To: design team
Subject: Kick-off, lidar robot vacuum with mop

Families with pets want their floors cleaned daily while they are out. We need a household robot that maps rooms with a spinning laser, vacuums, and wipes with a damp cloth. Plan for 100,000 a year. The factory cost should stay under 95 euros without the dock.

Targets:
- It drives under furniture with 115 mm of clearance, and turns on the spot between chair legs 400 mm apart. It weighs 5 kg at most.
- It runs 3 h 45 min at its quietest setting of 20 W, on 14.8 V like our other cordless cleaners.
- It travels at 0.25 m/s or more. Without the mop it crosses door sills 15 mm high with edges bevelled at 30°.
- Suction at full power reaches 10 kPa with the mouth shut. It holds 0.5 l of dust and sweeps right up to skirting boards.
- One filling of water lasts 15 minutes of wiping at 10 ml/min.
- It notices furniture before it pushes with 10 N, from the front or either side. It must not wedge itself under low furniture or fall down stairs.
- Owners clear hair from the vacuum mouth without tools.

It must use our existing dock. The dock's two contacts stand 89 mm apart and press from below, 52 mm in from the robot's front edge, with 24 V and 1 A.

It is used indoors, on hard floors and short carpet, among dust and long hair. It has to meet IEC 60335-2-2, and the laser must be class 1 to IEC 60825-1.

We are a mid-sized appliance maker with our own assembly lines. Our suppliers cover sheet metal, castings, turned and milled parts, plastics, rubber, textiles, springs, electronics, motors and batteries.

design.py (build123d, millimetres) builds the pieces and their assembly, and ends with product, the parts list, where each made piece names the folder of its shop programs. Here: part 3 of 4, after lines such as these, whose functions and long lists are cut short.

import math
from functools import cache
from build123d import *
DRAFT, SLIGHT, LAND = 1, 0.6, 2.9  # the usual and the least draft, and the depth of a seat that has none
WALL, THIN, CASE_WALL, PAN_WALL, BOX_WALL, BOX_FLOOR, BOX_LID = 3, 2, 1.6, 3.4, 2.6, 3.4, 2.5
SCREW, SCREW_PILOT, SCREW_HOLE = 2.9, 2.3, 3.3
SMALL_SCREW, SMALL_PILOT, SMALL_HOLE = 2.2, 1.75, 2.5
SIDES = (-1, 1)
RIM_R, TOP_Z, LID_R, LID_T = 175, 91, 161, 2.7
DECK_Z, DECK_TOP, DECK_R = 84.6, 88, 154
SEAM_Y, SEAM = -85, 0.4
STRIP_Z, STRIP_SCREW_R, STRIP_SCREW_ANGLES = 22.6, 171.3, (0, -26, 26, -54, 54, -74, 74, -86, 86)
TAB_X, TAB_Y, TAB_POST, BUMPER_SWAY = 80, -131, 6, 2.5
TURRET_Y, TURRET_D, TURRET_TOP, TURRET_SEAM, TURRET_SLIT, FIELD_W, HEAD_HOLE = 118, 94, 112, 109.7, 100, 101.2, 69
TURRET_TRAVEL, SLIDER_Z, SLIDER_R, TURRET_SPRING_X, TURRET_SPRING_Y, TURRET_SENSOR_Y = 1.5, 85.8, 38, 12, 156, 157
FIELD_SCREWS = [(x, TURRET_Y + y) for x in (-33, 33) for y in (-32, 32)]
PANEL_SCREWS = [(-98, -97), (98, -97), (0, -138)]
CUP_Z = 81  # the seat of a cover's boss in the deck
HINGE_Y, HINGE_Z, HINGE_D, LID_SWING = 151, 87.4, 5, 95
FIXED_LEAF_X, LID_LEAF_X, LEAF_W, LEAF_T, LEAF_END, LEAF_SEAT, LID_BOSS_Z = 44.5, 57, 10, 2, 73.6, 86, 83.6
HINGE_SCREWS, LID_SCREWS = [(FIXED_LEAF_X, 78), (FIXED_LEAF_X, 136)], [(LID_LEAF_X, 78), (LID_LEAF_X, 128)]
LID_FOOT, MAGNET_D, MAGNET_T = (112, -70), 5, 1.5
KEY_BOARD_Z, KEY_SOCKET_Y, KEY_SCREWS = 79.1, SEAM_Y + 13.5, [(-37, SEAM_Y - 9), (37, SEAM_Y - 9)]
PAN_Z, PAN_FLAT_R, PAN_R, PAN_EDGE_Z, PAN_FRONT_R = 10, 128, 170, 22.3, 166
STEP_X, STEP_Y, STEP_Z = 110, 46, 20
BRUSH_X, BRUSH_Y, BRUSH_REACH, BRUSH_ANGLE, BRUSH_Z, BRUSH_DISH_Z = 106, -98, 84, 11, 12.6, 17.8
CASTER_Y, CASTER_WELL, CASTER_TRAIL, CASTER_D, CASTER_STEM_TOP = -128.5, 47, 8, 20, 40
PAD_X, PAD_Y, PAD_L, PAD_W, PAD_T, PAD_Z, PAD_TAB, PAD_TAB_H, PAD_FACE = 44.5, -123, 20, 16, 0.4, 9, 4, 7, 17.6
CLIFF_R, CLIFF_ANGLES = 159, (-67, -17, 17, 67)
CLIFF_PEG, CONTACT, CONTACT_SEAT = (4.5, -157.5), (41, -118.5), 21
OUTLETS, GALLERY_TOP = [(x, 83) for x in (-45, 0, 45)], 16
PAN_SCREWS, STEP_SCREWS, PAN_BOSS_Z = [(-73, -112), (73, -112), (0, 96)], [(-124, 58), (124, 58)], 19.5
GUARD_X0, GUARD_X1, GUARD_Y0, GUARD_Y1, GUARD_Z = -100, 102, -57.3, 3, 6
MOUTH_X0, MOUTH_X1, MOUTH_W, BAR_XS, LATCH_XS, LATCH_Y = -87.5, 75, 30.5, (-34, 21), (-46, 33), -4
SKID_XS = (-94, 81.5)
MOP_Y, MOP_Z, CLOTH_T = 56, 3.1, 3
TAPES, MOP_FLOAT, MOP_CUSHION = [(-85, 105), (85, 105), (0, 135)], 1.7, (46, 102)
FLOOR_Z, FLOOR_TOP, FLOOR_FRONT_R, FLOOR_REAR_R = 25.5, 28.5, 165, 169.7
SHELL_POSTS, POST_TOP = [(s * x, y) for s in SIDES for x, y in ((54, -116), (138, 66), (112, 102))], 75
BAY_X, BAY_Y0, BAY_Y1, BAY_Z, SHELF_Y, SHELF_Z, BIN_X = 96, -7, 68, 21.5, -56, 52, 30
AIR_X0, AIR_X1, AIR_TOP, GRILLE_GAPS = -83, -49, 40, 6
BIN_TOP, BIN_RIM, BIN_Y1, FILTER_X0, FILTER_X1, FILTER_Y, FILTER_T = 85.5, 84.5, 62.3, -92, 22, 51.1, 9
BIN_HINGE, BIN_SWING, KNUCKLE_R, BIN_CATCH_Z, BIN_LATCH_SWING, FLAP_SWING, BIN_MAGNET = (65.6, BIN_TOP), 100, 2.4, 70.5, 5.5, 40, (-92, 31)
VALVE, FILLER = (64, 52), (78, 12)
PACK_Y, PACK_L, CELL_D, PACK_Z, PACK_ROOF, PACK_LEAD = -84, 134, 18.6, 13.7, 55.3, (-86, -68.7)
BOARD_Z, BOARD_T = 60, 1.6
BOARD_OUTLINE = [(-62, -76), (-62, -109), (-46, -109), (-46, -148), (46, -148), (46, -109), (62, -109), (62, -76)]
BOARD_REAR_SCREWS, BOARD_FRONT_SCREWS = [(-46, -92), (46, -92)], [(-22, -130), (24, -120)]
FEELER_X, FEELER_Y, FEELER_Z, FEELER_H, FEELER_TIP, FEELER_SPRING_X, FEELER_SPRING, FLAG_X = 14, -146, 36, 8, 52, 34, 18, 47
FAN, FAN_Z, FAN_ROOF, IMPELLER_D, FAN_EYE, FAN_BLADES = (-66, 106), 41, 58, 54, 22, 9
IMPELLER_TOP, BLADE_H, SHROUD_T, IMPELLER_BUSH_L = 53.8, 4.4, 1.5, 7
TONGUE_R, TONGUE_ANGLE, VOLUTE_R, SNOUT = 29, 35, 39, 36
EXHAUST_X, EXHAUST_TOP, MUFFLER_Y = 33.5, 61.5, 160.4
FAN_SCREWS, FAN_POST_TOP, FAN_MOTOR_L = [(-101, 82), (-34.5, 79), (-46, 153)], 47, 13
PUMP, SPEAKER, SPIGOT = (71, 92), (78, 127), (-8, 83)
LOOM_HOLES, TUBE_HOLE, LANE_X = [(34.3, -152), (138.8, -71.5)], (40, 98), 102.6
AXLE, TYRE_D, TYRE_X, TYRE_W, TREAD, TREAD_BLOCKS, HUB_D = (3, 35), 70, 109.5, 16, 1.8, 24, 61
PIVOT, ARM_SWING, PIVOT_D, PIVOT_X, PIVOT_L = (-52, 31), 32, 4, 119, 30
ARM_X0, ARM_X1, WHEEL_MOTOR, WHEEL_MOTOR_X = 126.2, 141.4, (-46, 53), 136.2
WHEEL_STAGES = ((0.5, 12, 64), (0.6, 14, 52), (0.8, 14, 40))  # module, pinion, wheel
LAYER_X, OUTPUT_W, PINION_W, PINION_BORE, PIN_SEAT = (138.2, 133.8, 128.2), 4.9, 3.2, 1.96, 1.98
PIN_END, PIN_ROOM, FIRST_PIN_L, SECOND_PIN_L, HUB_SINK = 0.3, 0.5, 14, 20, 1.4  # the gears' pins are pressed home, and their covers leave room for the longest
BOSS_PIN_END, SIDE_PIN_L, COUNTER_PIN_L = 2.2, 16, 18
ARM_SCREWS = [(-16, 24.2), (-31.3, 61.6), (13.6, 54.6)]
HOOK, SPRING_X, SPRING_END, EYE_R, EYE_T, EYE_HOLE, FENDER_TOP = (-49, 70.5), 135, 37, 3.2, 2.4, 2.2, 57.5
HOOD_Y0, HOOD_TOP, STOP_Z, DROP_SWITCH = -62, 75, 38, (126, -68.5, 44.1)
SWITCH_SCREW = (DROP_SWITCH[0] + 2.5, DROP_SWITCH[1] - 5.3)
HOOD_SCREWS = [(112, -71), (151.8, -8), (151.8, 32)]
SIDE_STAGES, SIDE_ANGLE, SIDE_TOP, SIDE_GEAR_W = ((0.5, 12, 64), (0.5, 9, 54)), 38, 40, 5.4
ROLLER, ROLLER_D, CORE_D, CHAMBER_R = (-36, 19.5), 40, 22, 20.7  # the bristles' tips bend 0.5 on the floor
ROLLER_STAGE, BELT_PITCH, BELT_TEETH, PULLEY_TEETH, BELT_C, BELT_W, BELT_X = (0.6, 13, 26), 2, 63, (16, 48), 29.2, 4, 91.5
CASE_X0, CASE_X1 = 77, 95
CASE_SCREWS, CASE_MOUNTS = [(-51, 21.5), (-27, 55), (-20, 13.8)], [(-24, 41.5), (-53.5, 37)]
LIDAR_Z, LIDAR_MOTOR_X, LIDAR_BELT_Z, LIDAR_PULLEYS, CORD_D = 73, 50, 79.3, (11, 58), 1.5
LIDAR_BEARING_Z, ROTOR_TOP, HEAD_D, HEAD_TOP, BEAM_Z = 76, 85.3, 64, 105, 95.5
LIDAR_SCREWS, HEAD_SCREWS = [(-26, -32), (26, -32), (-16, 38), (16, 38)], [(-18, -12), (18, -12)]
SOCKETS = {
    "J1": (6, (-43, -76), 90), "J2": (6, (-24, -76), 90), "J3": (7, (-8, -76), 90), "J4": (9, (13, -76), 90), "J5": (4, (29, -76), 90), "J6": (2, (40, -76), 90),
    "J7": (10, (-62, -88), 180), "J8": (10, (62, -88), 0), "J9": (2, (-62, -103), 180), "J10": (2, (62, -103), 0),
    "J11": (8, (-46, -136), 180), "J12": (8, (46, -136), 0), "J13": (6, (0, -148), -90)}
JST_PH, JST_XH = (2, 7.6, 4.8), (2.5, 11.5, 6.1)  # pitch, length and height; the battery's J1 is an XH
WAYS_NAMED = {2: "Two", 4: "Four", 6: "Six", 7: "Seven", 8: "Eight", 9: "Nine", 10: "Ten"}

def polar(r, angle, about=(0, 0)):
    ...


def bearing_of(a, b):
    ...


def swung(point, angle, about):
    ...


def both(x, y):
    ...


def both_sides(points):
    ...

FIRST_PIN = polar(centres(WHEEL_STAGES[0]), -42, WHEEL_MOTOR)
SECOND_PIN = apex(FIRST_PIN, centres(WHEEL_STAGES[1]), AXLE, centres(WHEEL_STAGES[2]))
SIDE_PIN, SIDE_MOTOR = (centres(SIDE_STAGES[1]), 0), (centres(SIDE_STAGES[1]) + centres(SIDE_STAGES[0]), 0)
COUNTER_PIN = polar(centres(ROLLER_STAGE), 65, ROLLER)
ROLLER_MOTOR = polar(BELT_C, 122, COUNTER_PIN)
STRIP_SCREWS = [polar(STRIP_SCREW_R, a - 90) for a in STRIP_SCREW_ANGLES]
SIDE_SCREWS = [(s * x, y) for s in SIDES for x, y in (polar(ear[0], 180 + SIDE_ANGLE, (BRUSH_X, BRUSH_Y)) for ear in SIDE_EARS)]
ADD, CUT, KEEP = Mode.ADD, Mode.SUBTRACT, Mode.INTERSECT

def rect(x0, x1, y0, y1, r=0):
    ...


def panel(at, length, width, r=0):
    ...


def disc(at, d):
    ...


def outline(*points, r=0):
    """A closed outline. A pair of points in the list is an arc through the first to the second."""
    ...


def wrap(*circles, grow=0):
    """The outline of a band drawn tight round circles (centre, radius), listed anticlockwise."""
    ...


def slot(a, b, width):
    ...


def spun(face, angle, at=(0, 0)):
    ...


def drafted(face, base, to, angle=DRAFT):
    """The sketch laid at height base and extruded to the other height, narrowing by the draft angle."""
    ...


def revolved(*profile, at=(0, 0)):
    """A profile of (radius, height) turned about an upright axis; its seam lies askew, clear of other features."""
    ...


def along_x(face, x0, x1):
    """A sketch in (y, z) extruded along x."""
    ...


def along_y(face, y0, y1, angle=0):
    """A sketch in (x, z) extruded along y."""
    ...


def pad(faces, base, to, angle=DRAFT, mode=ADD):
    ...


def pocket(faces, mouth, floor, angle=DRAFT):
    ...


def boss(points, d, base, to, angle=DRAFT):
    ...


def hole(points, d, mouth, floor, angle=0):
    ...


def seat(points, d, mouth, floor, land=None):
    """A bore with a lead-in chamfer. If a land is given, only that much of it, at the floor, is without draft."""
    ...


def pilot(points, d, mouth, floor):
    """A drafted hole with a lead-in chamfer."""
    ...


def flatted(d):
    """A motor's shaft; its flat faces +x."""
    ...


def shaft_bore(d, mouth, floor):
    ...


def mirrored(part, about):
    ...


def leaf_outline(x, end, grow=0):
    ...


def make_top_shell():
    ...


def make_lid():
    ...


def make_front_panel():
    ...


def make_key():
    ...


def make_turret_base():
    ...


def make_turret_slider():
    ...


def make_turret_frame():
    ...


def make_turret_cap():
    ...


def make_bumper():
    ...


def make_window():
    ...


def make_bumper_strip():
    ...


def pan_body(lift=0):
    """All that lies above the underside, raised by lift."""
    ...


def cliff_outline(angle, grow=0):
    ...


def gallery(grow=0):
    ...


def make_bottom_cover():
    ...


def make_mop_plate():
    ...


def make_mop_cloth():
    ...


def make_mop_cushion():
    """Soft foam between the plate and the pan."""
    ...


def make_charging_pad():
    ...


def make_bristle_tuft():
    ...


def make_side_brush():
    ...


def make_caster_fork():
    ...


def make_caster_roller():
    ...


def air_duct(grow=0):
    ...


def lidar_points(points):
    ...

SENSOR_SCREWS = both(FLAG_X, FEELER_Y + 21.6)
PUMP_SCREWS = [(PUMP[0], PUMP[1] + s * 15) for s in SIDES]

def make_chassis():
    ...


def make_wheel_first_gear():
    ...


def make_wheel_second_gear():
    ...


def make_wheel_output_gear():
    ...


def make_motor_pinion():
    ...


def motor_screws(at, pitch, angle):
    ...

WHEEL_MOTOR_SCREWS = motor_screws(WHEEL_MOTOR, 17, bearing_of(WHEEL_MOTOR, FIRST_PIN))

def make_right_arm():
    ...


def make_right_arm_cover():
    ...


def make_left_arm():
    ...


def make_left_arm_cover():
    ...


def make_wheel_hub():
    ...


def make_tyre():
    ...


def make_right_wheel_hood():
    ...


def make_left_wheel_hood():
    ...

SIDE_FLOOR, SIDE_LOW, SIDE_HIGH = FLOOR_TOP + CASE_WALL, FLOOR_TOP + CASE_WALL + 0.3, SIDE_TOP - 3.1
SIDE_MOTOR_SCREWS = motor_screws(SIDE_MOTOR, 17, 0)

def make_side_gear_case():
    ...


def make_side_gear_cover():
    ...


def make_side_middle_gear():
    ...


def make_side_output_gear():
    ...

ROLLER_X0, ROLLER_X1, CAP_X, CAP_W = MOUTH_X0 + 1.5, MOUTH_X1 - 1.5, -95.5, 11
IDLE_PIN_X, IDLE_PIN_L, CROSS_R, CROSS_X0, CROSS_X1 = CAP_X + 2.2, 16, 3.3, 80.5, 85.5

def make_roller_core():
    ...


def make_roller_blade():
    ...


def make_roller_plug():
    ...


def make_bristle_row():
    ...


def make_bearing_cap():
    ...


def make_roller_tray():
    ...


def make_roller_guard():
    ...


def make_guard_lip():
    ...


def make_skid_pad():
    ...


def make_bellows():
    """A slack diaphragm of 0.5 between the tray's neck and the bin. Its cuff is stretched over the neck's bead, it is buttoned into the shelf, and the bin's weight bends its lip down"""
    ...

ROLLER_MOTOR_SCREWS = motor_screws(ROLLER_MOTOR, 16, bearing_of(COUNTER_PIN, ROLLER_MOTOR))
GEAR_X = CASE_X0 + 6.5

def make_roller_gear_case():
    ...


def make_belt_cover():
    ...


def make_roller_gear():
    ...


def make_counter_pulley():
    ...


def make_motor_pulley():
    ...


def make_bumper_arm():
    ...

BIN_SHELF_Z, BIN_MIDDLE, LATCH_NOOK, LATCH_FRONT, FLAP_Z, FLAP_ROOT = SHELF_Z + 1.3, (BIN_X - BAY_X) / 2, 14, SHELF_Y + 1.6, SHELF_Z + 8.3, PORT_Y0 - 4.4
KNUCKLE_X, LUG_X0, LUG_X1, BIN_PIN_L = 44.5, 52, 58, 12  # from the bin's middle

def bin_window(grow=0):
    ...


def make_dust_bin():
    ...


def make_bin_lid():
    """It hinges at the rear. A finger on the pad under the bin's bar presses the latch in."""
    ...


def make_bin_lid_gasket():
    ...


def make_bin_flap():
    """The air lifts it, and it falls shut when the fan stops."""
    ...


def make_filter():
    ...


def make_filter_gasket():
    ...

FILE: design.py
def make_bin_gasket():
    with BuildPart() as gasket:
        pad(bin_window(4) - bin_window(), 0, 2.5, 0)
    return gasket.part


def snout_sides(grow=0):
    return FAN[1] + TONGUE_R * math.sin(math.radians(TONGUE_ANGLE)) - grow, FAN[1] + VOLUTE_R + grow


def volute(grow=0, snout=SNOUT):
    """A spiral that widens evenly from the tongue, clockwise, to the snout."""
    (near, far), arcs = snout_sides(grow), 4
    end = 360 + math.degrees(math.asin((near - FAN[1]) / (TONGUE_R + grow)))
    spiral = [polar(grow + VOLUTE_R + (TONGUE_R - VOLUTE_R) * k / (2 * arcs), 90 + (end - 90) * k / (2 * arcs), FAN) for k in range(2 * arcs + 1)]
    return outline((FAN[0] + snout, near), (FAN[0] + snout, far), spiral[0], *zip(spiral[1::2], spiral[2::2]))


def fan_ears():
    return [slot(p, polar(12, bearing_of(p, FAN), p), 9) for p in FAN_SCREWS]


FAN_MOTOR_SCREWS = [polar(11, a, FAN) for a in (90, 210, 330)]


def make_fan_plate():
    with BuildPart() as plate:
        pad([volute(THIN), air_duct(3.4) & rect(-180, 0, BAY_Y1 + 0.4, 180), *fan_ears()], FAN_Z, FAN_Z + THIN, 0)
        pad(rect(AIR_X0 - 3.4, AIR_X1 + 3.4, BAY_Y1 + 0.4, BAY_Y1 + 3), FAN_Z + THIN, DECK_Z - 0.6, SLIGHT)  # closes the bay's notch, and backs the bin's gasket
        hole([FAN], FAN_EYE + 3.6, FAN_Z, FAN_Z + THIN)  # the shroud's collar runs in it
        hole(FAN_SCREWS, 5.2, FAN_Z, FAN_Z + THIN)
    return plate.part


def make_fan_scroll():
    rim = FAN_Z + THIN
    with BuildPart() as scroll:
        pad(volute(THIN), rim, FAN_ROOF)
        pad(fan_ears(), rim, rim + THIN, 0)
        pocket(volute(0, SNOUT + 3), rim, FAN_ROOF - THIN)
        hole([FAN], 10.2, FAN_ROOF - THIN, FAN_ROOF)
        hole(FAN_MOTOR_SCREWS, 2.3, FAN_ROOF - THIN, FAN_ROOF)
        hole(FAN_SCREWS, 5.2, rim, rim + THIN)
    return scroll.part


def fan_blades():
    r0, r1 = FAN_EYE / 2 + 2.4, IMPELLER_D / 2 - 0.6
    blade = outline(polar(r0, 0), (polar((r0 + r1) / 2, 26), polar(r1, 48)), polar(r1, 52), (polar((r0 + r1) / 2, 30.8), polar(r0, 6.6)))
    return [spun(blade, 360 * k / FAN_BLADES) for k in range(FAN_BLADES)]


def make_impeller():
    """The back plate and blades of a closed wheel, moulded on a brass bush. With its shroud on, it is balanced on the motor to G 6.3 by drilling the rim"""
    top, r, under, tip = IMPELLER_TOP, IMPELLER_D / 2, IMPELLER_TOP - CASE_WALL, IMPELLER_TOP - IMPELLER_BUSH_L
    with BuildPart() as impeller:
        add(revolved((2.5, top), (r, top), (r, under), (12, under), (6.4, under - 0.7), ((5, under - 1.5), (4.4, under - 3)), (4, tip - 0.4), (1.4, tip - 2), (0, tip - 2), (0, tip), (2.5, tip)))
        pad(fan_blades(), under, under - BLADE_H - 0.4, SLIGHT)
    return impeller.part


def make_impeller_shroud():
    """It is welded on the blades, which stand 0.4 deep in its grooves."""
    top, r, eye = IMPELLER_TOP - CASE_WALL - BLADE_H, IMPELLER_D / 2, FAN_EYE / 2
    under = top - SHROUD_T
    with BuildPart() as shroud:
        add(revolved((eye + 1.6, top), (r, top), (r, under), (eye + 2.4, under), ((eye + 1.7, under - 0.3), (eye + 1.4, under - 1)), (eye + 1.3, FAN_Z + 0.6), (eye - 0.1, FAN_Z + 0.6), (eye, top - 1.6),
                     ((eye + 0.47, top - 0.47), (eye + 1.6, top))))
        pocket(fan_blades(), top, top - 0.4, 0)
    return shroud.part


def exhaust_outline(grow=0):
    x, y = EXHAUST_X + grow, snout_sides(THIN)[0] - 4.5 - grow
    return outline((-x, y), (-20 + grow / 3, y), (-6 + grow / 3, y + 10), (22 + grow / 2, y + 10), (x, 140 - grow / 2), (x, RIM_R + 5), (-x, RIM_R + 5))


def exhaust_notch():
    return drafted(rect(-EXHAUST_X - 1, -EXHAUST_X + THIN + 2.5, *snout_sides(THIN + 0.6)), FLOOR_TOP, FAN_ROOF + 0.5)


def make_exhaust_duct():
    """A hood on the chassis' floor that leads from the fan's snout to the rear vents. It drops over two of the lidar's posts, and the lidar's base keeps it down."""
    posts = lidar_points(LIDAR_SCREWS[2:])
    with BuildPart() as duct:
        pad(exhaust_outline(), FLOOR_TOP, EXHAUST_TOP)
        pocket(exhaust_outline(-THIN), FLOOR_TOP, EXHAUST_TOP - THIN)
        add(revolved((0, FLOOR_TOP), (FLOOR_REAR_R + 0.4, FLOOR_TOP), (FLOOR_REAR_R - 0.4, EXHAUST_TOP), (0, EXHAUST_TOP)), mode=KEEP)
        boss(posts, 10.4, EXHAUST_TOP, LIDAR_Z)
        seat(posts, 7.4, EXHAUST_TOP - THIN, LIDAR_Z, LAND)
        add(exhaust_notch(), mode=CUT)
    return duct.part


def make_duct_gasket():
    with BuildPart() as gasket:
        pad((air_duct(3.2) - air_duct()) & rect(-180, 0, BAY_Y1 + 0.9, 180), 0, 1.5, 0)
    return gasket.part


# The water's way

def tank_outline(grow=0):
    return rect(BIN_X + 1.4 - grow, BAY_X + grow, BAY_Y0 - grow, BAY_Y1 + grow, 4.5 + grow)


def make_water_tank():
    with BuildPart() as tank:
        pad(tank_outline(0.4), BIN_TOP, BAY_Z, 0.7)
        pocket(tank_outline(0.4 - BOX_WALL), BIN_TOP, BAY_Z + BOX_FLOOR, 0.7)
        hole([VALVE], 11, BAY_Z, BAY_Z + BOX_FLOOR)
        hole([VALVE], 14.2, BAY_Z, BAY_Z + 0.9)
    return tank.part


def make_tank_lid():
    with BuildPart() as lid:
        pad(tank_outline(0.4), BIN_TOP, BIN_TOP + BOX_LID, 0)
        pad(tank_outline(0.3 - BOX_WALL), BIN_TOP, BIN_TOP - 2, 0)
        pocket(tank_outline(-1.1 - BOX_WALL), BIN_TOP - 2, BIN_TOP, 0)
        pad([disc(FILLER, 26), *[panel((x, 46), 18, 30, 7) for x in (50, 78)]], BIN_TOP, BIN_TOP - 6, 3)
        pocket([disc(FILLER, 22), *[panel((x, 46), 14, 26, 5) for x in (50, 78)]], BIN_TOP + BOX_LID, BIN_TOP - 4, 3)
        hole([FILLER], 13, BIN_TOP - 7, BIN_TOP)
    return lid.part


def make_gallery_lid():
    with BuildPart() as lid:
        pad(gallery(1.5), GALLERY_TOP, GALLERY_TOP + CASE_WALL, 0)
        pad(gallery(-0.1), GALLERY_TOP, GALLERY_TOP - 0.8, 0)
        add(revolved((0, GALLERY_TOP + 1), (2.7, GALLERY_TOP + 1), (2.5, FLOOR_TOP - 0.6), (2.1, FLOOR_TOP), (0, FLOOR_TOP), at=SPIGOT))  # plugs in as the cover goes on
        hole([SPIGOT], 2.4, GALLERY_TOP - 1, FLOOR_TOP, SLIGHT)
    return lid.part


def make_muffler():
    with BuildPart() as foam:
        pad(panel((0, 0), 2 * (EXHAUST_X - THIN), EXHAUST_TOP - THIN - FLOOR_TOP, 1), 0, 6, 0)
    return foam.part


def make_tank_plug():
    with BuildPart() as plug:
        add(revolved((0, 0), (4.8, 0), (4.9, -4), (6.1, -4), (7.1, -2.6), (6.7, -2), (6.7, 0), (9, 0), (9, 1.6), (0, 1.6)))
        pad(panel((0, 0), 12, 2, 0.8), 1.6, 5.5)
        hole([(0, 3)], 0.8, 0, 1.6)  # lets air in as the pump draws
    return plug.part


# The lidar, about its own axis

LIDAR_MOTOR = (LIDAR_MOTOR_X, 0)
TURRET_SENSOR_SCREW = (0, TURRET_SENSOR_Y - TURRET_Y + 6.6)
LIDAR_MOTOR_SCREWS = motor_screws(LIDAR_MOTOR, 17, 0)


def make_lidar_base():
    top = LIDAR_Z + THIN
    with BuildPart() as base:
        pad(wrap((LIDAR_SCREWS[0], 5), (LIDAR_SCREWS[1], 5), (LIDAR_MOTOR, 14), (LIDAR_SCREWS[3], 5), (TURRET_SENSOR_SCREW, 4), (LIDAR_SCREWS[2], 5), ((0, 0), 35)), LIDAR_Z, top, 0)
        add(revolved((0, top), (11.7, top), (11.5, LIDAR_BEARING_Z), (9.96, LIDAR_BEARING_Z), (9.96, LIDAR_BEARING_Z + LAND), (9.88, LIDAR_BEARING_Z + 6.2), (9.6, LIDAR_BEARING_Z + 6.6), (0, LIDAR_BEARING_Z + 6.6)))
        hole([(0, 0)], 15.1, LIDAR_BEARING_Z + 6.6, top, SLIGHT)
        hole([(0, 0)], 8, LIDAR_Z, top)
        hole([LIDAR_MOTOR], 6.1, LIDAR_Z, top)
        hole(LIDAR_MOTOR_SCREWS, 2.3, LIDAR_Z, top)
        hole(LIDAR_SCREWS, SMALL_HOLE, LIDAR_Z, top)
        boss([TURRET_SENSOR_SCREW], 5, top, top + 1.5)
        pilot([TURRET_SENSOR_SCREW], SMALL_PILOT, top + 1.5, LIDAR_Z)
    return base.part


def make_lidar_rotor():
    r, z, under = (LIDAR_PULLEYS[1] - CORD_D) / 2, LIDAR_BELT_Z, ROTOR_TOP - THIN
    shoulder, low = LIDAR_BEARING_Z + 7, LIDAR_BEARING_Z + 0.3
    with BuildPart() as rotor:
        add(revolved((0, ROTOR_TOP), (r - 0.1, ROTOR_TOP), (r, z - 0.5), (r + 2.4, z - 1.9), (r + 2.4, low), (r - 1.8, low), (r - 1.9, under), (18, under), (17.9, low), (16.4, low), (16.13, low + 0.4),
                     (16.04, shoulder - LAND), (16.04, shoulder), (14.8, shoulder), (14.7, under), (0, under)))
        boss(HEAD_SCREWS, 5.4, ROTOR_TOP, HEAD_TOP - 3.6)
        pilot(HEAD_SCREWS, SMALL_PILOT, HEAD_TOP - 3.6, HEAD_TOP - 10)
        pad(rect(-18, 18, -7, 18, 2), ROTOR_TOP, ROTOR_TOP + WALL, 0)
        pocket(rect(-16.5, 16.5, -5.5, 16.5), ROTOR_TOP + WALL, ROTOR_TOP, 0)
        hole([(0, 0)], 5, under, ROTOR_TOP)
    return rotor.part


def lens_ports(d):
    return [along_y(disc((x, BEAM_Z), d), 50, 22, 1) for x in (-10, 10)]


def make_lidar_hood():
    r, inner, rim = HEAD_D / 2, (LIDAR_PULLEYS[1] - CORD_D) / 2 + 0.15, LIDAR_BELT_Z + 0.9
    with BuildPart() as hood:
        add(revolved((0, HEAD_TOP), (r - 1.4, HEAD_TOP), (r - 0.4, HEAD_TOP - 1), (r, rim + 1.2), (inner + 1, rim), (inner + 0.05, rim), (inner - 0.22, HEAD_TOP - CASE_WALL), (0, HEAD_TOP - CASE_WALL)))
        boss(HEAD_SCREWS, 8, HEAD_TOP - 1, HEAD_TOP - 3.6)
        hole(HEAD_SCREWS, 4.8, HEAD_TOP, HEAD_TOP - 2)
        hole(HEAD_SCREWS, SMALL_HOLE, ROTOR_TOP, HEAD_TOP)
        add(lens_ports(8.6), mode=CUT)
    return hood.part


def make_lidar_pulley():
    r = (LIDAR_PULLEYS[0] - CORD_D) / 2
    with BuildPart() as pulley:
        add(revolved((0, -3), (3, -3), (3.1, -2), (r + 1.4, -1.8), (r + 1.4, -1.2), (r, -0.55), (r, 0.55), (r + 1.4, 1.2), (r + 1.4, 1.8), (0, 1.9)))
        pocket(flatted(1.95), -3, 2, 0)
    return pulley.part


# The boards

KEY_BOARD_OUTLINE = [(-41, SEAM_Y - 13), (41, SEAM_Y - 13), (41, KEY_SOCKET_Y), (-41, KEY_SOCKET_Y)]


def make_main_board():
    with BuildPart() as board:
        pad(outline(*BOARD_OUTLINE, r=1.5), 0, BOARD_T, 0)
        hole(BOARD_FRONT_SCREWS + BOARD_REAR_SCREWS, 2.7, 0, BOARD_T)
    return board.part


def make_key_board():
    with BuildPart() as board:
        pad(outline(*KEY_BOARD_OUTLINE, r=1.5), 0, BOARD_T, 0)
        hole(KEY_SCREWS, 2.7, 0, BOARD_T)
    return board.part


# Springs

WHEEL_SPRING = dict(wire=0.8, outer=6, active_coils=60, free_length=56, fitted_length=SPRING_END - HOOK[0], ends="hooks")
BUMPER_SPRING = dict(wire=0.5, outer=6, active_coils=9, free_length=25, fitted_length=FEELER_SPRING, ends="closed")
TURRET_SPRING = dict(wire=0.3, outer=4, active_coils=10, free_length=18, fitted_length=12, ends="closed")


def coil_spring(sizes):
    with BuildPart() as spring:
        boss([(0, 0)], sizes["outer"], 0, sizes["fitted_length"], 0)
        hole([(0, 0)], sizes["outer"] - 2 * sizes["wire"], 0, sizes["fitted_length"])
    return spring.part


def make_wheel_spring():
    return coil_spring(WHEEL_SPRING)


def make_bumper_spring():
    return coil_spring(BUMPER_SPRING)


def make_turret_spring():
    return coil_spring(TURRET_SPRING)


# Bought parts

def make_screw(d, length, head, high, point):
    with BuildPart() as screw:
        add(revolved((0, -length), (d * (0.1 if point > 1 else 0.38), -length), (d / 2, point - length), (d / 2, 0), (head / 2, 0), (head / 2, high * 0.45), ((head * 0.44, high * 0.78), (head * 0.32, high)), (0, high)))
        pocket([panel((0, 0), head * 0.55, d * 0.22), panel((0, 0), d * 0.22, head * 0.55)], high, high * 0.35, 0)
    return screw.part


def make_ring(bore, outside, width):
    with BuildPart() as ring:
        boss([(0, 0)], outside, 0, width, 0)
        hole([(0, 0)], bore, 0, width)
    return ring.part


def make_pin(d, length):
    with BuildPart() as pin:
        boss([(0, 0)], d, 0, length, 0)
        chamfer(pin.edges().filter_by(GeomType.CIRCLE), d / 10)
    return pin.part


def make_can_motor(d, length, neck, neck_h, shaft, screws, thread, encoder=False):
    """The face that seats lies on z = 0, with the can below it."""
    with BuildPart() as motor:
        add(revolved((0, neck_h), (neck / 2, neck_h), (neck / 2, 0), (d / 2 - 0.8, 0), (d / 2, -0.8), (d / 2, 3 - length), (d / 2 - 0.5, 3 - length), (d / 2 - 0.5, -length), (0, -length)))
        hole(screws, thread, 0, -3.5)
        if encoder:  # the Hall board and its plug
            boss([(0, 0)], d, -length, -length - 1.2, 0)
            pad(rect(-d / 2, -8, -4, 4), -length - 1.2, -length - 4.6, 0)
        else:
            boss([(0, 0)], neck, -length, -length - 1.5, 0)
            pad(rect(-d / 3 - 0.3, 2.2 - d / 3, -2, 2), -length, -length - 2.8, 0)  # the two-way terminal
        hole([(0, 0)], shaft + 0.06, neck_h, -length - 2 if encoder else -5)
    return motor.part


def make_motor_shaft(d, out, back, magnet=False):
    with BuildPart() as shaft:
        boss([(0, 0)], d, -back, out, 0)
        chamfer(shaft.edges().group_by(Axis.Z)[-1], 0.2)
        pocket(rect(d / 2 - 0.3, d, -d, d), out, 1.6, 0)
        if magnet:  # the encoder's eight-pole disc
            boss([(0, 0)], 14, 2.4 - back, -back, 0)
    return shaft.part


def belt_point(s, h):
    """The point s along the belt from the top of the motor's pulley, and h outside its pitch line."""
    r1, r2 = (n * BELT_PITCH / (2 * math.pi) for n in PULLEY_TEETH)
    a = math.asin((r1 - r2) / BELT_C)
    run, lap = BELT_C * math.cos(a), r2 * (math.pi - 2 * a)
    if s < run:
        return (r1 + h) * math.sin(a) + s * math.cos(a), (r1 + h) * math.cos(a) - s * math.sin(a)
    if s < run + lap:
        return polar(r2 + h, math.degrees(math.pi / 2 - a - (s - run) / r2), (BELT_C, 0))
    s -= run + lap
    if s < run:
        return BELT_C + (r2 + h) * math.sin(a) - s * math.cos(a), -(r2 + h) * math.cos(a) - s * math.sin(a)
    return polar(r1 + h, math.degrees(a - math.pi / 2 - (s - run) / r1))


def make_timing_belt():
    tooth = [(-0.62, -0.25), (-0.25, -0.9), (0.25, -0.9), (0.62, -0.25)]
    r1, r2 = (n * BELT_PITCH / (2 * math.pi) + 0.38 for n in PULLEY_TEETH)
    with BuildPart() as belt:
        pad(wrap(((0, 0), r1), ((BELT_C, 0), r2)), -BELT_W / 2, BELT_W / 2, 0)
        pocket(outline(*[belt_point((k + 0.5) * BELT_PITCH + u, h) for k in range(BELT_TEETH) for u, h in tooth]), -BELT_W, BELT_W, 0)
    return belt.part


def make_round_belt():
    with BuildPart() as belt:
        path = wrap(((0, 0), LIDAR_PULLEYS[1] / 2), (LIDAR_MOTOR, LIDAR_PULLEYS[0] / 2)).outer_wire()
        with BuildSketch(Plane(path @ 0, z_dir=path % 0)):
            Circle(CORD_D / 2)
        sweep(path=path)
    return belt.part


def make_hinge():
    """The fixed leaf of the right hinge, with its shaft."""
    pivot, x0, x1 = (HINGE_Y, HINGE_Z), FIXED_LEAF_X - LEAF_W / 2, FIXED_LEAF_X + LEAF_W / 2
    with BuildPart() as leaf:
        pad(leaf_outline(FIXED_LEAF_X, HINGE_Y), LEAF_SEAT, LEAF_SEAT + LEAF_T, 0)
        add([along_x(disc(pivot, HINGE_D), x0, x1 + 2.3), along_x(disc(pivot, 3), x1, 58)])
        hole(HINGE_SCREWS, 2, LEAF_SEAT, DECK_TOP)
    return leaf.part


def make_hinge_leaf():
    """The lid's leaf of the right hinge. Its dog meets the fixed leaf from below when the lid is open."""
    pivot, x0, top = (HINGE_Y, HINGE_Z), LID_LEAF_X - LEAF_W / 2, TOP_Z - LID_T
    dog = [swung((HINGE_Y - ahead, z), LID_SWING, pivot) for ahead, z in ((2.8, LEAF_SEAT), (6, LEAF_SEAT), (6, LEAF_SEAT - 2.5), (2.8, LEAF_SEAT - 2.5))]
    with BuildPart() as leaf:
        pad(leaf_outline(LID_LEAF_X, HINGE_Y - 3), top - LEAF_T, top, 0)
        add([along_x(disc(pivot, HINGE_D), x0, 58), along_x(rect(HINGE_Y - 7.4, HINGE_Y, top - 3.2, top), x0, 58)])
        add([along_x(outline(*dog), x0 - 5, x0), along_x(outline((HINGE_Y - 1.5, HINGE_Z - 1.5), *dog[1:], (HINGE_Y + 2, HINGE_Z - 0.5)), x0, x0 + 3)])
        add(along_x(disc(pivot, 3.05), x0, 58), mode=CUT)
        boss(LID_SCREWS, 7, top, LID_BOSS_Z - 1, 0)
        hole(LID_SCREWS, 5, top, LID_BOSS_Z)
        hole(LID_SCREWS, SMALL_HOLE, top, CUP_Z)
    return leaf.part


def make_switch_case():
    with BuildPart() as case:
        pad([rect(-6.4, 6.4, -1.5, 5)], -2.9, 2.9, 0)
        pad([panel((x, -3), 0.5, 4) for x in (-5.08, 0, 5.08)], -0.6, 0.6, 0)
        hole(both(3.25, 0), 2, -3, 3)
        hole([(-5.4, 5.3)], 1.3, -1.7, 1.7)
    return case.part


def make_switch_lever():
    with BuildPart() as lever:
        pad([disc((-5.4, 5.3), 1.2), spun(rect(0, 10.8, -0.15, 0.15), 12.5, (-5.4, 5.3))], -1.6, 1.6, 0)
    return lever.part


def make_tact_switch():
    with BuildPart() as body:
        pad(panel((0, 0), 6, 6), 0, 3.5, 0)
        pad([panel((0, y), 9, 0.7) for y in (-2.25, 2.25)], 0, 0.3, 0)
        hole([(0, 0)], 3.6, 3.5, 2.45)
    return body.part


def make_socket(ways, pitch, length, height):
    """A side-entry header with its plug in; the mouth is at the origin and the lead leaves along +x."""
    half = (ways + 1) * pitch / 2
    with BuildPart() as socket:
        pad(rect(-length, 0, -half, half), 0, height, 0)
        pad(rect(0, 2.5, 0.2 - half, half - 0.2), 0.4, height - 0.7, 0)
        pocket(rect(-3, 0, -1, 1), height, height - 0.6, 0)  # the key
    return socket.part


def make_battery():
    r = CELL_D / 2
    with BuildPart() as pack:
        add([along_x(disc((y, z), CELL_D), s * 0.5, s * (PACK_L / 2 - 1.5)) for s in SIDES for y in (-r, r) for z in (r, 3 * r)])
        add(along_x(panel((0, CELL_D), CELL_D + 4, CELL_D + 4), -PACK_L / 2 + 1, PACK_L / 2 - 1))
        add([along_x(panel((0, CELL_D), 2 * CELL_D + 0.2, 2 * CELL_D + 0.2, r), s * (PACK_L / 2 - 3), s * PACK_L / 2) for s in SIDES])
        pad(panel((0, 0), 70, 13), 3 * r, 2 * CELL_D, 0)  # the protection board
        pad(rect(-PACK_L / 2 - 6, -PACK_L / 2, 3, 17), 4, 10, 0)  # its socket, with the lead's plug in
    return pack.part


def make_battery_pad():
    with BuildPart() as foam:
        pad(panel((0, 0), 20, 28, 1), 0, 2, 0)
    return foam.part


def make_cliff_sensor():
    with BuildPart() as sensor:
        pad(cliff_outline(0, -0.3), PAN_Z, PAN_EDGE_Z - 0.1, 0)
        add(pan_body(0.3), mode=KEEP)
        add(drafted(panel((0, -CLIFF_R), 1, 12), 0, 30, 0) - pan_body(1), mode=CUT)  # between sender and receiver
        pad(panel((0, CLIFF_PEG[1]), 12, 6), PAN_EDGE_Z - 0.1, FLOOR_Z, 0)  # its foot on the chassis
        boss(both(*CLIFF_PEG), 1.9, FLOOR_Z, FLOOR_Z + 1.5, 0)
    return sensor.part


def make_spring_contact():
    """Drawn with its plunger pressed in by 1.5."""
    tip, seat_z = PAD_Z + PAD_T, CONTACT_SEAT
    with BuildPart() as contact:
        add(revolved((0, tip), (0.6, tip), (1, tip + 0.4), (1, tip + 4), (1.5, tip + 4), (1.5, seat_z - 0.8), (2.2, seat_z - 0.8), (2.2, seat_z), (1.5, seat_z), (1.5, FLOOR_TOP), (0.8, FLOOR_TOP + 0.4),
                     (0.8, FLOOR_TOP + 4), (0, FLOOR_TOP + 4)))
    return contact.part


def make_block(length, width, height):
    with BuildPart() as block:
        pad(panel((0, 0), length, width, 0.3), 0, height, 0)
    return block.part


def make_impeller_bush():
    with BuildPart() as bush:
        boss([(0, 0)], 5, IMPELLER_TOP - IMPELLER_BUSH_L, IMPELLER_TOP, 0)
        shaft_bore(2.98, IMPELLER_TOP, IMPELLER_TOP - IMPELLER_BUSH_L)
    return bush.part


def make_infrared_sensor():
    with BuildPart() as sensor:
        pad(panel((0, 0), 9.8, 4.4), 0, 8, 0)
        add([along_y(disc((x, 4), 3), -2, -3) for x in (-2.4, 2.4)])
    return sensor.part


def make_slot_sensor():
    with BuildPart() as sensor:
        pad(panel((0, 0), 11, 6), 0, 10.5, 0)
        pad(slot((0, 1), (0, 6.6), 5), 1.5, 3, 0)
        pocket(panel((0, 0), 5.4, 8), 10.5, 3, 0)
        hole([(0, 6.6)], SMALL_HOLE, 0, 3)
    return sensor.part


def make_speaker():
    with BuildPart() as speaker:
        add(revolved((0, 1), (11.5, 0.4), (12.5, 0), (14, 0), (14, 2.4), (9, 3.2), (7, 3.2), (7, 5), (0, 5)))
    return speaker.part


def make_pump():
    with BuildPart() as pump:
        pad(panel((0, 0), 9, 39, 4), 0, 2.5, 0)
        pad(panel((0, 0), 18, 22, 2), 0, 22, 0)
        add([along_x(disc((0, 12), 16), 9, 33), *[along_x(disc((y, 13.5), 2.2), -9, -14) for y in (-6, 6)]])
        hole([(0, y - PUMP[1]) for _, y in PUMP_SCREWS], SCREW_HOLE, 0, 3)
    return pump.part

def make_tank_valve():
    with BuildPart() as valve:
        add(revolved((1.2, -3), (2.1, -3), (2.5, -2.4), (2.5, 0), (7, 0), (7, 0.9), (6, 0.9), (6, BOX_FLOOR), (6.3, BOX_FLOOR), (5.2, BOX_FLOOR + 1.2), (1.2, BOX_FLOOR + 1.2)))
    return valve.part


def make_water_socket():
    """A grommet for a spigot of 5, which enters at z = 0; its barb points along +y."""
    with BuildPart() as socket:
        add(revolved((2.7, 0), (5.2, 0), (5.2, -0.9), (4.5, -0.9), (4.5, -WALL), (6, -WALL), (6, -7.6), (0, -7.6), (0, -6.6), (2.25, -6.6), (2.25, -0.6)))
        add(along_y(disc((0, -5.5), 2.2), 4, 10))
        add(along_y(disc((0, -5.5), 1.2), 0, 10), mode=CUT)
    return socket.part


def make_range_finder():
    with BuildPart() as unit:
        pad(rect(-16.5, 16.5, -5.5, 16.5), ROTOR_TOP, BEAM_Z + 6, 0)
        add([along_y(disc((x, BEAM_Z), 7), 16, 25) for x in (-10, 10)])
    return unit.part


def make_hook_tape():
    with BuildPart() as tape:
        pad(panel((0, 0), 50, 16, 1), 0, 1.1, 0)
    return tape.part


def on_axis(side, at, x, angle=0):
    """A place on a crosswise axis through (y, z), with the piece's z pointing outboard."""
    return Plane((side * x, *at), x_dir=(0, 1, 0), z_dir=(side, 0, 0)).location * Rot(0, 0, side * angle)


def upward(at, z):
    return Pos(*at, z) * Rot(180, 0, 0)


def side_drive(side):
    return Pos(side * BRUSH_X, BRUSH_Y) * Rot(0, 0, -90 - side * (90 - SIDE_ANGLE))


def meshing(at, phase, teeth, other_at, other_teeth):
    """The angle at which a gear lies in mesh with one that stands at phase."""
    line = bearing_of(at, other_at)
    return line + 180 + 180 / other_teeth - (phase - line) * teeth / other_teeth


def socket_place(name):
    _, at, way = SOCKETS[name]
    return Pos(*at, BOARD_Z + BOARD_T) * Rot(0, 0, way)


if __name__ == "__main__":
    screw, long_screw, small_screw = make_screw(SCREW, 9.5, 5.5, 2.4, 2.3), make_screw(SCREW, 13, 5.5, 2.4, 2.3), make_screw(SMALL_SCREW, 6.5, 4.2, 1.8, 1.8)
    m2_screw, m25_screw = make_screw(2, 4, 4, 1.6, 0.25), make_screw(2.5, 5, 5, 2.1, 0.3)
    wheel_motor, wheel_shaft = make_can_motor(24.4, 30.8, 6.4, 1.6, 2, [(y - WHEEL_MOTOR[0], z - WHEEL_MOTOR[1]) for y, z in motor_screws(WHEEL_MOTOR, 17, 0)], 2, True), make_motor_shaft(2, 5, 35, True)
    side_motor, side_shaft = make_can_motor(24.4, 30.8, 6.4, 1.6, 2, [(0, -8.5), (0, 8.5)], 2), make_motor_shaft(2, 5, 4.9)
    first_gear, second_gear, output_gear, pinion = make_wheel_first_gear(), make_wheel_second_gear(), make_wheel_output_gear(), make_motor_pinion()
    hub, tyre, bush, first_pin, second_pin, pivot_pin, wheel_spring = make_wheel_hub(), make_tyre(), make_ring(8, 12, 8), make_pin(2, FIRST_PIN_L), make_pin(2, SECOND_PIN_L), make_pin(PIVOT_D, PIVOT_L), make_wheel_spring()
    side_case, side_cover, middle_gear, side_gear, side_pin = make_side_gear_case(), make_side_gear_cover(), make_side_middle_gear(), make_side_output_gear(), make_pin(2, SIDE_PIN_L)
    brush, tuft, key, row, skid, feeler, bumper_spring = make_side_brush(), make_bristle_tuft(), make_key(), make_bristle_row(), make_skid_pad(), make_bumper_arm(), make_bumper_spring()
    switch_case, switch_lever, tact_switch, tact_button = make_switch_case(), make_switch_lever(), make_tact_switch(), make_pin(3.5, 1.6)
    cliff, infrared, slot_sensor, contact, tape, water_socket, cushion = make_cliff_sensor(), make_infrared_sensor(), make_slot_sensor(), make_charging_pad(), make_hook_tape(), make_water_socket(), make_battery_pad()
    washer, wide_washer, mount, felt = make_ring(3.2, 7, 0.5), make_ring(3.2, 9, 0.8), make_ring(4.6, 9, 2.5), make_ring(3.1, 11, 1.2)
    tab_washer, magnet, turret_spring, spring_contact, blade, bin_pin = make_ring(2.4, 15, 0.8), make_pin(MAGNET_D, MAGNET_T), make_turret_spring(), make_spring_contact(), make_roller_blade(), make_pin(2, BIN_PIN_L)
    sockets, mop_cushion = {ways: make_socket(ways, *JST_PH) for ways in WAYS_NAMED}, make_mop_cushion()

    second_phase = meshing(AXLE, 0, WHEEL_STAGES[2][2], SECOND_PIN, WHEEL_STAGES[2][1])
    first_phase = meshing(SECOND_PIN, second_phase, WHEEL_STAGES[1][2], FIRST_PIN, WHEEL_STAGES[1][1])
    pinion_phase = meshing(FIRST_PIN, first_phase, WHEEL_STAGES[0][2], WHEEL_MOTOR, WHEEL_STAGES[0][1])
    brush_phase = {s: s * (90 - SIDE_ANGLE - BRUSH_ANGLE) for s in SIDES}
    middle_phase = {s: meshing((0, 0), brush_phase[s], SIDE_STAGES[1][2], SIDE_PIN, SIDE_STAGES[1][1]) for s in SIDES}
    side_pinion_phase = {s: meshing(SIDE_PIN, middle_phase[s], SIDE_STAGES[0][2], SIDE_MOTOR, SIDE_STAGES[0][1]) for s in SIDES}
    belt_line = bearing_of(ROLLER_MOTOR, COUNTER_PIN)
    counter_phase = belt_line + bearing_of((BELT_C, 0), belt_point(25.5 * BELT_PITCH, 0))
    motor_phase = belt_line + bearing_of((0, 0), belt_point((BELT_TEETH - 3.5) * BELT_PITCH, 0))
    roller_phase = meshing(COUNTER_PIN, counter_phase, ROLLER_STAGE[1], ROLLER, ROLLER_STAGE[2])
    roller = Pos(0, *ROLLER) * Rot(roller_phase, 0, 0)
    turret, crosswise, side_top, board_top, key_top = Pos(0, TURRET_Y), Plane.YZ.location, SIDE_TOP + CASE_WALL, BOARD_Z + BOARD_T, KEY_BOARD_Z + BOARD_T
    switch_place = {s: Pos(s * DROP_SWITCH[0], *DROP_SWITCH[1:]) * Rot(0, 0, 90 - 90 * s) * Rot(-90, 0, 0) for s in SIDES}
    brush_place = {s: side_drive(s) * Rot(0, 0, brush_phase[s]) for s in SIDES}
    motor_turn = bearing_of(WHEEL_MOTOR, FIRST_PIN)

    assembly = Compound(children=[
        Pos() * make_chassis(),  # Chassis-1
        Pos() * make_bottom_cover(),  # Bottom cover-1
        Pos() * make_top_shell(),  # Top shell-1
        Pos() * make_lid(),  # Lid-1
        Pos() * mirrored(make_hinge(), Plane.YZ),  # Left hinge-1
        Pos() * mirrored(make_hinge_leaf(), Plane.YZ),  # Left hinge leaf-1
        Pos() * make_hinge(),  # Right hinge-1
        Pos() * make_hinge_leaf(),  # Right hinge leaf-1
        *[upward(p, LEAF_SEAT - THIN) * m2_screw for p in both_sides(HINGE_SCREWS)],  # Hinge screw
        *[upward(p, LID_BOSS_Z - 1) * small_screw for p in both_sides(LID_SCREWS)],  # Lid screw
        *[Pos(*p, z) * magnet for z in (DECK_TOP + 0.1, DECK_TOP - MAGNET_T - 0.1) for p in both(*LID_FOOT)],  # Lid magnet
        Pos() * make_front_panel(),  # Front panel-1
        *[Pos(0, SEAM_Y) * Rot(0, 0, 90 - 90 * s) * key for s in SIDES],  # Key
        Pos() * make_turret_base(),  # Turret base-1
        Pos() * make_turret_frame(),  # Turret frame-1
        Pos() * make_turret_cap(),  # Turret cap-1
        Pos() * make_turret_slider(),  # Turret slider-1
        *[Pos(*p, SLIDER_Z) * Rot(-90, 0, 0) * turret_spring for p in both(TURRET_SPRING_X, TURRET_SPRING_Y)],  # Turret spring
        Pos(0, TURRET_SENSOR_Y, LIDAR_Z + THIN) * slot_sensor,  # Turret sensor-1
        turret * Pos(*TURRET_SENSOR_SCREW, LIDAR_Z + THIN + 3) * small_screw,  # Turret sensor screw-1
        Pos() * make_bumper(),  # Bumper-1
        Pos() * make_window(),  # Window-1
        Pos() * make_bumper_strip(),  # Bumper strip-1
        *[upward(p, STRIP_Z + 1.6) * small_screw for p in STRIP_SCREWS],  # Strip screw
        *[Pos(*p, STRIP_Z - 1) * tab_washer for p in both(TAB_X, TAB_Y)],  # Tab washer
        *[upward(p, STRIP_Z - 1) * small_screw for p in both(TAB_X, TAB_Y)],  # Tab screw
        *[Pos(s * FEELER_X, FEELER_Y, FEELER_Z) * Rot(0, 90 - 90 * s, 0) * feeler for s in SIDES],  # Bumper arm
        *[Pos(x, y, FEELER_Z) * Rot(-90, 0, 0) * bumper_spring for x, y in both(FEELER_SPRING_X, FEELER_Y + 2)],  # Bumper spring
        *[Pos(*p, FEELER_Z + FEELER_H / 2 + 0.3) * washer for p in both(FEELER_X, FEELER_Y)],  # Arm washer
        *[Pos(*p, FEELER_Z + FEELER_H / 2 + 0.8) * small_screw for p in both(FEELER_X, FEELER_Y)],  # Arm screw
        *[Pos(*p, FLOOR_TOP) * slot_sensor for p in both(FLAG_X, FEELER_Y + 15)],  # Bumper sensor
        *[Pos(*p, FLOOR_TOP + 3) * small_screw for p in SENSOR_SCREWS],  # Sensor screw
        *[upward(p, POST_TOP - WALL) * screw for p in SHELL_POSTS],  # Shell screw
        *[upward(p, CUP_Z - THIN) * small_screw for p in FIELD_SCREWS + PANEL_SCREWS],  # Deck screw
        *[upward(p, PAN_BOSS_Z - THIN if p in PAN_SCREWS else STEP_Z) * screw for p in PAN_SCREWS + STEP_SCREWS],  # Cover screw
        crosswise * make_left_arm(),  # Left arm-1
        crosswise * make_right_arm(),  # Right arm-1
        crosswise * make_left_arm_cover(),  # Left arm cover-1
        crosswise * make_right_arm_cover(),  # Right arm cover-1
        Pos() * make_left_wheel_hood(),  # Left wheel hood-1
        Pos() * make_right_wheel_hood(),  # Right wheel hood-1
        *[on_axis(s, WHEEL_MOTOR, WHEEL_MOTOR_X, motor_turn) * wheel_motor for s in SIDES],  # Wheel motor
        *[on_axis(s, WHEEL_MOTOR, WHEEL_MOTOR_X, pinion_phase) * wheel_shaft for s in SIDES],  # Wheel motor shaft
        *[on_axis(s, p, WHEEL_MOTOR_X + CASE_WALL) * m2_screw for s in SIDES for p in WHEEL_MOTOR_SCREWS],  # Wheel motor screw
        *[on_axis(s, WHEEL_MOTOR, LAYER_X[0] - 0.2, pinion_phase) * pinion for s in SIDES],  # Motor pinion
        *[on_axis(s, FIRST_PIN, LAYER_X[0], first_phase) * first_gear for s in SIDES],  # Wheel first gear
        *[on_axis(s, SECOND_PIN, LAYER_X[1], second_phase) * second_gear for s in SIDES],  # Wheel second gear
        *[on_axis(s, AXLE, 0) * output_gear for s in SIDES],  # Wheel output gear
        *[on_axis(s, FIRST_PIN, ARM_X1 + PIN_END - FIRST_PIN_L) * first_pin for s in SIDES],  # First pin
        *[on_axis(s, SECOND_PIN, ARM_X1 + PIN_END - SECOND_PIN_L) * second_pin for s in SIDES],  # Second pin
        *[on_axis(s, AXLE, ARM_X0 + CASE_WALL - 8) * bush for s in SIDES],  # Axle bush
        *[on_axis(s, p, ARM_X1 - 0.4) * small_screw for s in SIDES for p in ARM_SCREWS],  # Gearbox screw
        *[on_axis(s, AXLE, 0) * hub for s in SIDES],  # Wheel hub
        *[on_axis(s, AXLE, 0) * tyre for s in SIDES],  # Tyre
        *[on_axis(s, AXLE, TYRE_X + 2.4) * Rot(180, 0, 0) * screw for s in SIDES],  # Hub screw
        *[on_axis(s, PIVOT, PIVOT_X) * pivot_pin for s in SIDES],  # Pivot pin
        *[Pos(s * x, y, FLOOR_TOP + WALL) * screw for s in SIDES for x, y in HOOD_SCREWS],  # Hood screw
        *[Pos(s * SPRING_X, *HOOK) * Rot(-90, 0, 0) * wheel_spring for s in SIDES],  # Wheel spring
        *[switch_place[s] * switch_case for s in SIDES],  # Drop switch
        *[switch_place[s] * switch_lever for s in SIDES],  # Drop switch lever
        *[Pos(*p, DROP_SWITCH[2] + 1.5) * washer for p in both(*SWITCH_SCREW)],  # Switch washer
        *[Pos(*p, DROP_SWITCH[2] + 2) * small_screw for p in both(*SWITCH_SCREW)],  # Switch screw
        Pos(0, CASTER_Y) * make_caster_fork(),  # Caster fork-1
        on_axis(1, (CASTER_Y + CASTER_TRAIL, CASTER_D / 2), 0) * make_caster_roller(),  # Caster roller-1
        on_axis(1, (CASTER_Y + CASTER_TRAIL, CASTER_D / 2), -11) * make_pin(2.5, 22),  # Caster pin-1
        Pos(0, CASTER_Y, CASTER_STEM_TOP + 0.3) * washer,  # Caster washer-1
        Pos(0, CASTER_Y, CASTER_STEM_TOP + 0.8) * screw,  # Caster screw-1
        *[side_drive(s) * side_case for s in SIDES],  # Side gear case
        *[side_drive(s) * side_cover for s in SIDES],  # Side gear cover
        *[side_drive(s) * upward(SIDE_MOTOR, side_top) * side_motor for s in SIDES],  # Side motor
        *[side_drive(s) * upward(SIDE_MOTOR, side_top) * Rot(0, 0, -side_pinion_phase[s]) * side_shaft for s in SIDES],  # Side motor shaft
        *[side_drive(s) * upward(p, SIDE_TOP) * m2_screw for s in SIDES for p in SIDE_MOTOR_SCREWS],  # Side motor screw
        *[side_drive(s) * upward(SIDE_MOTOR, SIDE_HIGH + 3) * Rot(0, 0, -side_pinion_phase[s]) * pinion for s in SIDES],  # Motor pinion
        *[side_drive(s) * Pos(*SIDE_PIN, SIDE_HIGH) * Rot(0, 0, middle_phase[s]) * middle_gear for s in SIDES],  # Side middle gear
        *[side_drive(s) * Pos(*SIDE_PIN, SIDE_TOP + BOSS_PIN_END - SIDE_PIN_L) * side_pin for s in SIDES],  # Side pin
        *[brush_place[s] * side_gear for s in SIDES],  # Side output gear
        *[Pos(*p, side_top) * long_screw for p in SIDE_SCREWS],  # Side drive screw
        *[brush_place[s] * brush for s in SIDES],  # Side brush
        *[brush_place[s] * Rot(0, 0, a) * tuft for s in SIDES for a in (0, 120, 240)],  # Bristle tuft
        *[upward(p, BRUSH_Z - 0.8) * small_screw for p in both(BRUSH_X, BRUSH_Y)],  # Brush screw
        Pos() * make_roller_tray(),  # Roller tray-1
        roller * make_roller_core(),  # Roller core-1
        *[roller * Rot(a, 0, 0) * row for a in (90, 270)],  # Bristle row
        *[roller * Rot(a, 0, 0) * blade for a in (0, 180)],  # Roller blade
        on_axis(1, ROLLER, IDLE_PIN_X) * make_pin(3, IDLE_PIN_L),  # Idle pin-1
        on_axis(1, ROLLER, CAP_X + 1.7) * make_ring(3.04, 6, 6),  # Idle bush-1
        on_axis(1, ROLLER, 0, roller_phase) * make_roller_plug(),  # Roller plug-1
        on_axis(1, ROLLER, 0) * make_bearing_cap(),  # Bearing cap-1
        on_axis(1, ROLLER, MOUTH_X0) * felt,  # Felt seal-1
        crosswise * make_roller_gear_case(),  # Roller gear case-1
        crosswise * make_belt_cover(),  # Belt cover-1
        on_axis(1, ROLLER, GEAR_X - 4.5) * make_ring(10, 12.2, 4),  # Roller bearing inner-1
        on_axis(1, ROLLER, GEAR_X - 4.5) * make_ring(12.3, 15, 4),  # Roller bearing outer-1
        on_axis(1, ROLLER, 0, roller_phase) * make_roller_gear(),  # Roller gear-1
        on_axis(1, COUNTER_PIN, CASE_X1 + BOSS_PIN_END - COUNTER_PIN_L) * make_pin(3, COUNTER_PIN_L),  # Counter pin-1
        on_axis(1, COUNTER_PIN, 0, counter_phase) * make_counter_pulley(),  # Counter pulley-1
        on_axis(1, ROLLER_MOTOR, 0, motor_phase) * make_motor_pulley(),  # Motor pulley-1
        on_axis(1, ROLLER_MOTOR, BELT_X, belt_line) * make_timing_belt(),  # Timing belt-1
        on_axis(1, ROLLER_MOTOR, CASE_X0, belt_line) * make_can_motor(27.7, 37.8, 10, 2, 2.3, [(0, -8), (0, 8)], 2.5),  # Roller motor-1
        on_axis(1, ROLLER_MOTOR, CASE_X0, motor_phase) * make_motor_shaft(2.3, 17, 4.9),  # Roller motor shaft-1
        *[on_axis(1, p, CASE_X0 + THIN) * m25_screw for p in ROLLER_MOTOR_SCREWS],  # Roller motor screw
        *[on_axis(1, p, CASE_X0 + THIN) * small_screw for p in CASE_MOUNTS],  # Case screw
        *[on_axis(1, p, CASE_X1 + CASE_WALL) * small_screw for p in CASE_SCREWS],  # Belt cover screw
        Pos() * make_roller_guard(),  # Roller guard-1
        Pos() * make_guard_lip(),  # Guard lip-1
        *[Pos(x, ROLLER[0] + 15.5, GUARD_Z - 1.5) * skid for x in SKID_XS],  # Skid pad
        Pos() * make_bellows(),  # Bellows-1
        Pos() * make_dust_bin(),  # Dust bin-1
        Pos() * make_bin_lid(),  # Bin lid-1
        Pos(0, 0, BIN_TOP - 1.5) * make_bin_lid_gasket(),  # Bin lid gasket-1
        *[Pos(BIN_MIDDLE, 0) * on_axis(s, BIN_HINGE, LUG_X1 - BIN_PIN_L) * bin_pin for s in SIDES],  # Bin pin
        Pos() * make_bin_flap(),  # Bin flap-1
        Pos(*BIN_MAGNET, BAY_Z + BOX_FLOOR) * make_block(2, 10, 5),  # Bin magnet-1
        Pos(-LANE_X, BIN_MAGNET[1], FLOOR_TOP) * make_block(3.6, 10, 9),  # Bin sensor-1
        Pos() * make_filter(),  # Filter-1
        Pos(0, FILTER_Y + 2, 0) * Rot(90, 0, 0) * make_filter_gasket(),  # Filter gasket-1
        Pos(0, BAY_Y1 + 1, 0) * Rot(90, 0, 0) * make_bin_gasket(),  # Bin gasket-1
        Pos(0, 0, AIR_TOP) * make_duct_gasket(),  # Duct gasket-1
        Pos() * make_fan_plate(),  # Fan plate-1
        Pos() * make_fan_scroll(),  # Fan scroll-1
        Pos(*FAN) * make_impeller(),  # Impeller-1
        Pos(*FAN) * make_impeller_shroud(),  # Impeller shroud-1
        Pos(*FAN) * make_impeller_bush(),  # Impeller bush-1
        upward(FAN, FAN_ROOF) * make_can_motor(52, FAN_MOTOR_L, 10, 2, 3, [(x - FAN[0], FAN[1] - y) for x, y in FAN_MOTOR_SCREWS], 2),  # Fan motor-1
        upward(FAN, FAN_ROOF) * make_motor_shaft(3, 11, 4.9),  # Fan motor shaft-1
        *[upward(p, FAN_ROOF - THIN) * m2_screw for p in FAN_MOTOR_SCREWS],  # Fan motor screw
        *[Pos(*p, z - 2.25) * mount for z in (FAN_Z, FAN_POST_TOP) for p in FAN_SCREWS],  # Fan mount
        *[Pos(*p, FAN_POST_TOP) * wide_washer for p in FAN_SCREWS],  # Fan washer
        *[Pos(*p, FAN_POST_TOP + 0.8) * small_screw for p in FAN_SCREWS],  # Fan screw
        Pos() * make_exhaust_duct(),  # Exhaust duct-1
        Pos(0, MUFFLER_Y, (FLOOR_TOP + EXHAUST_TOP - THIN) / 2) * Rot(-90, 0, 0) * make_muffler(),  # Muffler-1
        Pos() * make_water_tank(),  # Water tank-1
        Pos() * make_tank_lid(),  # Tank lid-1
        Pos(*FILLER, BIN_TOP - 4) * make_tank_plug(),  # Tank plug-1
        Pos(*VALVE, BAY_Z) * make_tank_valve(),  # Tank valve-1
        Pos(*VALVE, BAY_Z) * water_socket,  # Water socket-1
        upward(SPIGOT, FLOOR_Z) * Rot(0, 0, -90) * water_socket,  # Water socket-2
        Pos(*PUMP, FLOOR_TOP) * make_pump(),  # Pump-1
        *[Pos(*p, FLOOR_TOP + 2.5) * screw for p in PUMP_SCREWS],  # Pump screw
        Pos() * make_gallery_lid(),  # Gallery lid-1
        Pos() * make_mop_plate(),  # Mop plate-1
        *[Pos(*p, MOP_Z + WALL) * mop_cushion for p in both(*MOP_CUSHION)],  # Mop cushion
        *[Pos(*p, CLOTH_T) * tape for p in TAPES],  # Hook tape
        Pos() * make_mop_cloth(),  # Mop cloth-1
        turret * make_lidar_base(),  # Lidar base-1
        turret * make_lidar_rotor(),  # Lidar rotor-1
        turret * make_lidar_hood(),  # Lidar hood-1
        turret * make_range_finder(),  # Range finder-1
        turret * Pos(0, 0, LIDAR_BEARING_Z) * make_ring(20, 23.8, 7),  # Lidar bearing inner-1
        turret * Pos(0, 0, LIDAR_BEARING_Z) * make_ring(23.9, 32, 7),  # Lidar bearing outer-1
        turret * Pos(0, 0, LIDAR_Z + THIN) * make_ring(10, 14.9, 7),  # Fixed coil-1
        turret * Pos(0, 0, ROTOR_TOP - THIN - 7) * make_ring(4, 9.4, 7),  # Turning coil-1
        turret * Pos(*LIDAR_MOTOR, LIDAR_Z) * Rot(0, 0, 180) * make_can_motor(24.4, 12.3, 6, 1.2, 2, [(0, -8.5), (0, 8.5)], 2),  # Lidar motor-1
        turret * Pos(*LIDAR_MOTOR, LIDAR_Z) * make_motor_shaft(2, 8, 4.9),  # Lidar motor shaft-1
        turret * Pos(*LIDAR_MOTOR, LIDAR_BELT_Z) * make_lidar_pulley(),  # Lidar pulley-1
        turret * Pos(0, 0, LIDAR_BELT_Z) * make_round_belt(),  # Round belt-1
        *[turret * Pos(*p, LIDAR_Z + THIN) * m2_screw for p in LIDAR_MOTOR_SCREWS],  # Lidar motor screw
        *[turret * Pos(*p, LIDAR_Z + THIN) * small_screw for p in LIDAR_SCREWS],  # Lidar screw
        *[turret * Pos(*p, HEAD_TOP - 2) * small_screw for p in HEAD_SCREWS],  # Head screw
        Pos(0, PACK_Y, PACK_Z + 0.1) * make_battery(),  # Battery-1
        *[Pos(*p, PACK_ROOF - LAND - 2) * cushion for p in both(50, PACK_Y)],  # Battery pad
        Pos(0, 0, BOARD_Z) * make_main_board(),  # Main board-1
        *[Pos(*p, board_top) * small_screw for p in BOARD_FRONT_SCREWS + BOARD_REAR_SCREWS],  # Board screw
        socket_place("J1") * make_socket(6, *JST_XH),  # Battery plug-1
        *[socket_place(n) * sockets[2] for n in SOCKETS if SOCKETS[n][0] == 2],  # Two-way plug
        socket_place("J5") * sockets[4],  # Four-way plug-1

        *[socket_place(n) * sockets[6] for n in SOCKETS if SOCKETS[n][0] == 6 and n != "J1"],  # Six-way plug
        socket_place("J3") * sockets[7],  # Seven-way plug-1
        *[socket_place(n) * sockets[8] for n in SOCKETS if SOCKETS[n][0] == 8],  # Eight-way plug
        socket_place("J4") * sockets[9],  # Nine-way plug-1
        *[socket_place(n) * sockets[10] for n in SOCKETS if SOCKETS[n][0] == 10],  # Ten-way plug
        Pos(0, 0, KEY_BOARD_Z) * make_key_board(),  # Key board-1
        Pos(0, KEY_SOCKET_Y, key_top) * Rot(0, 0, 90) * sockets[7],  # Seven-way plug-2
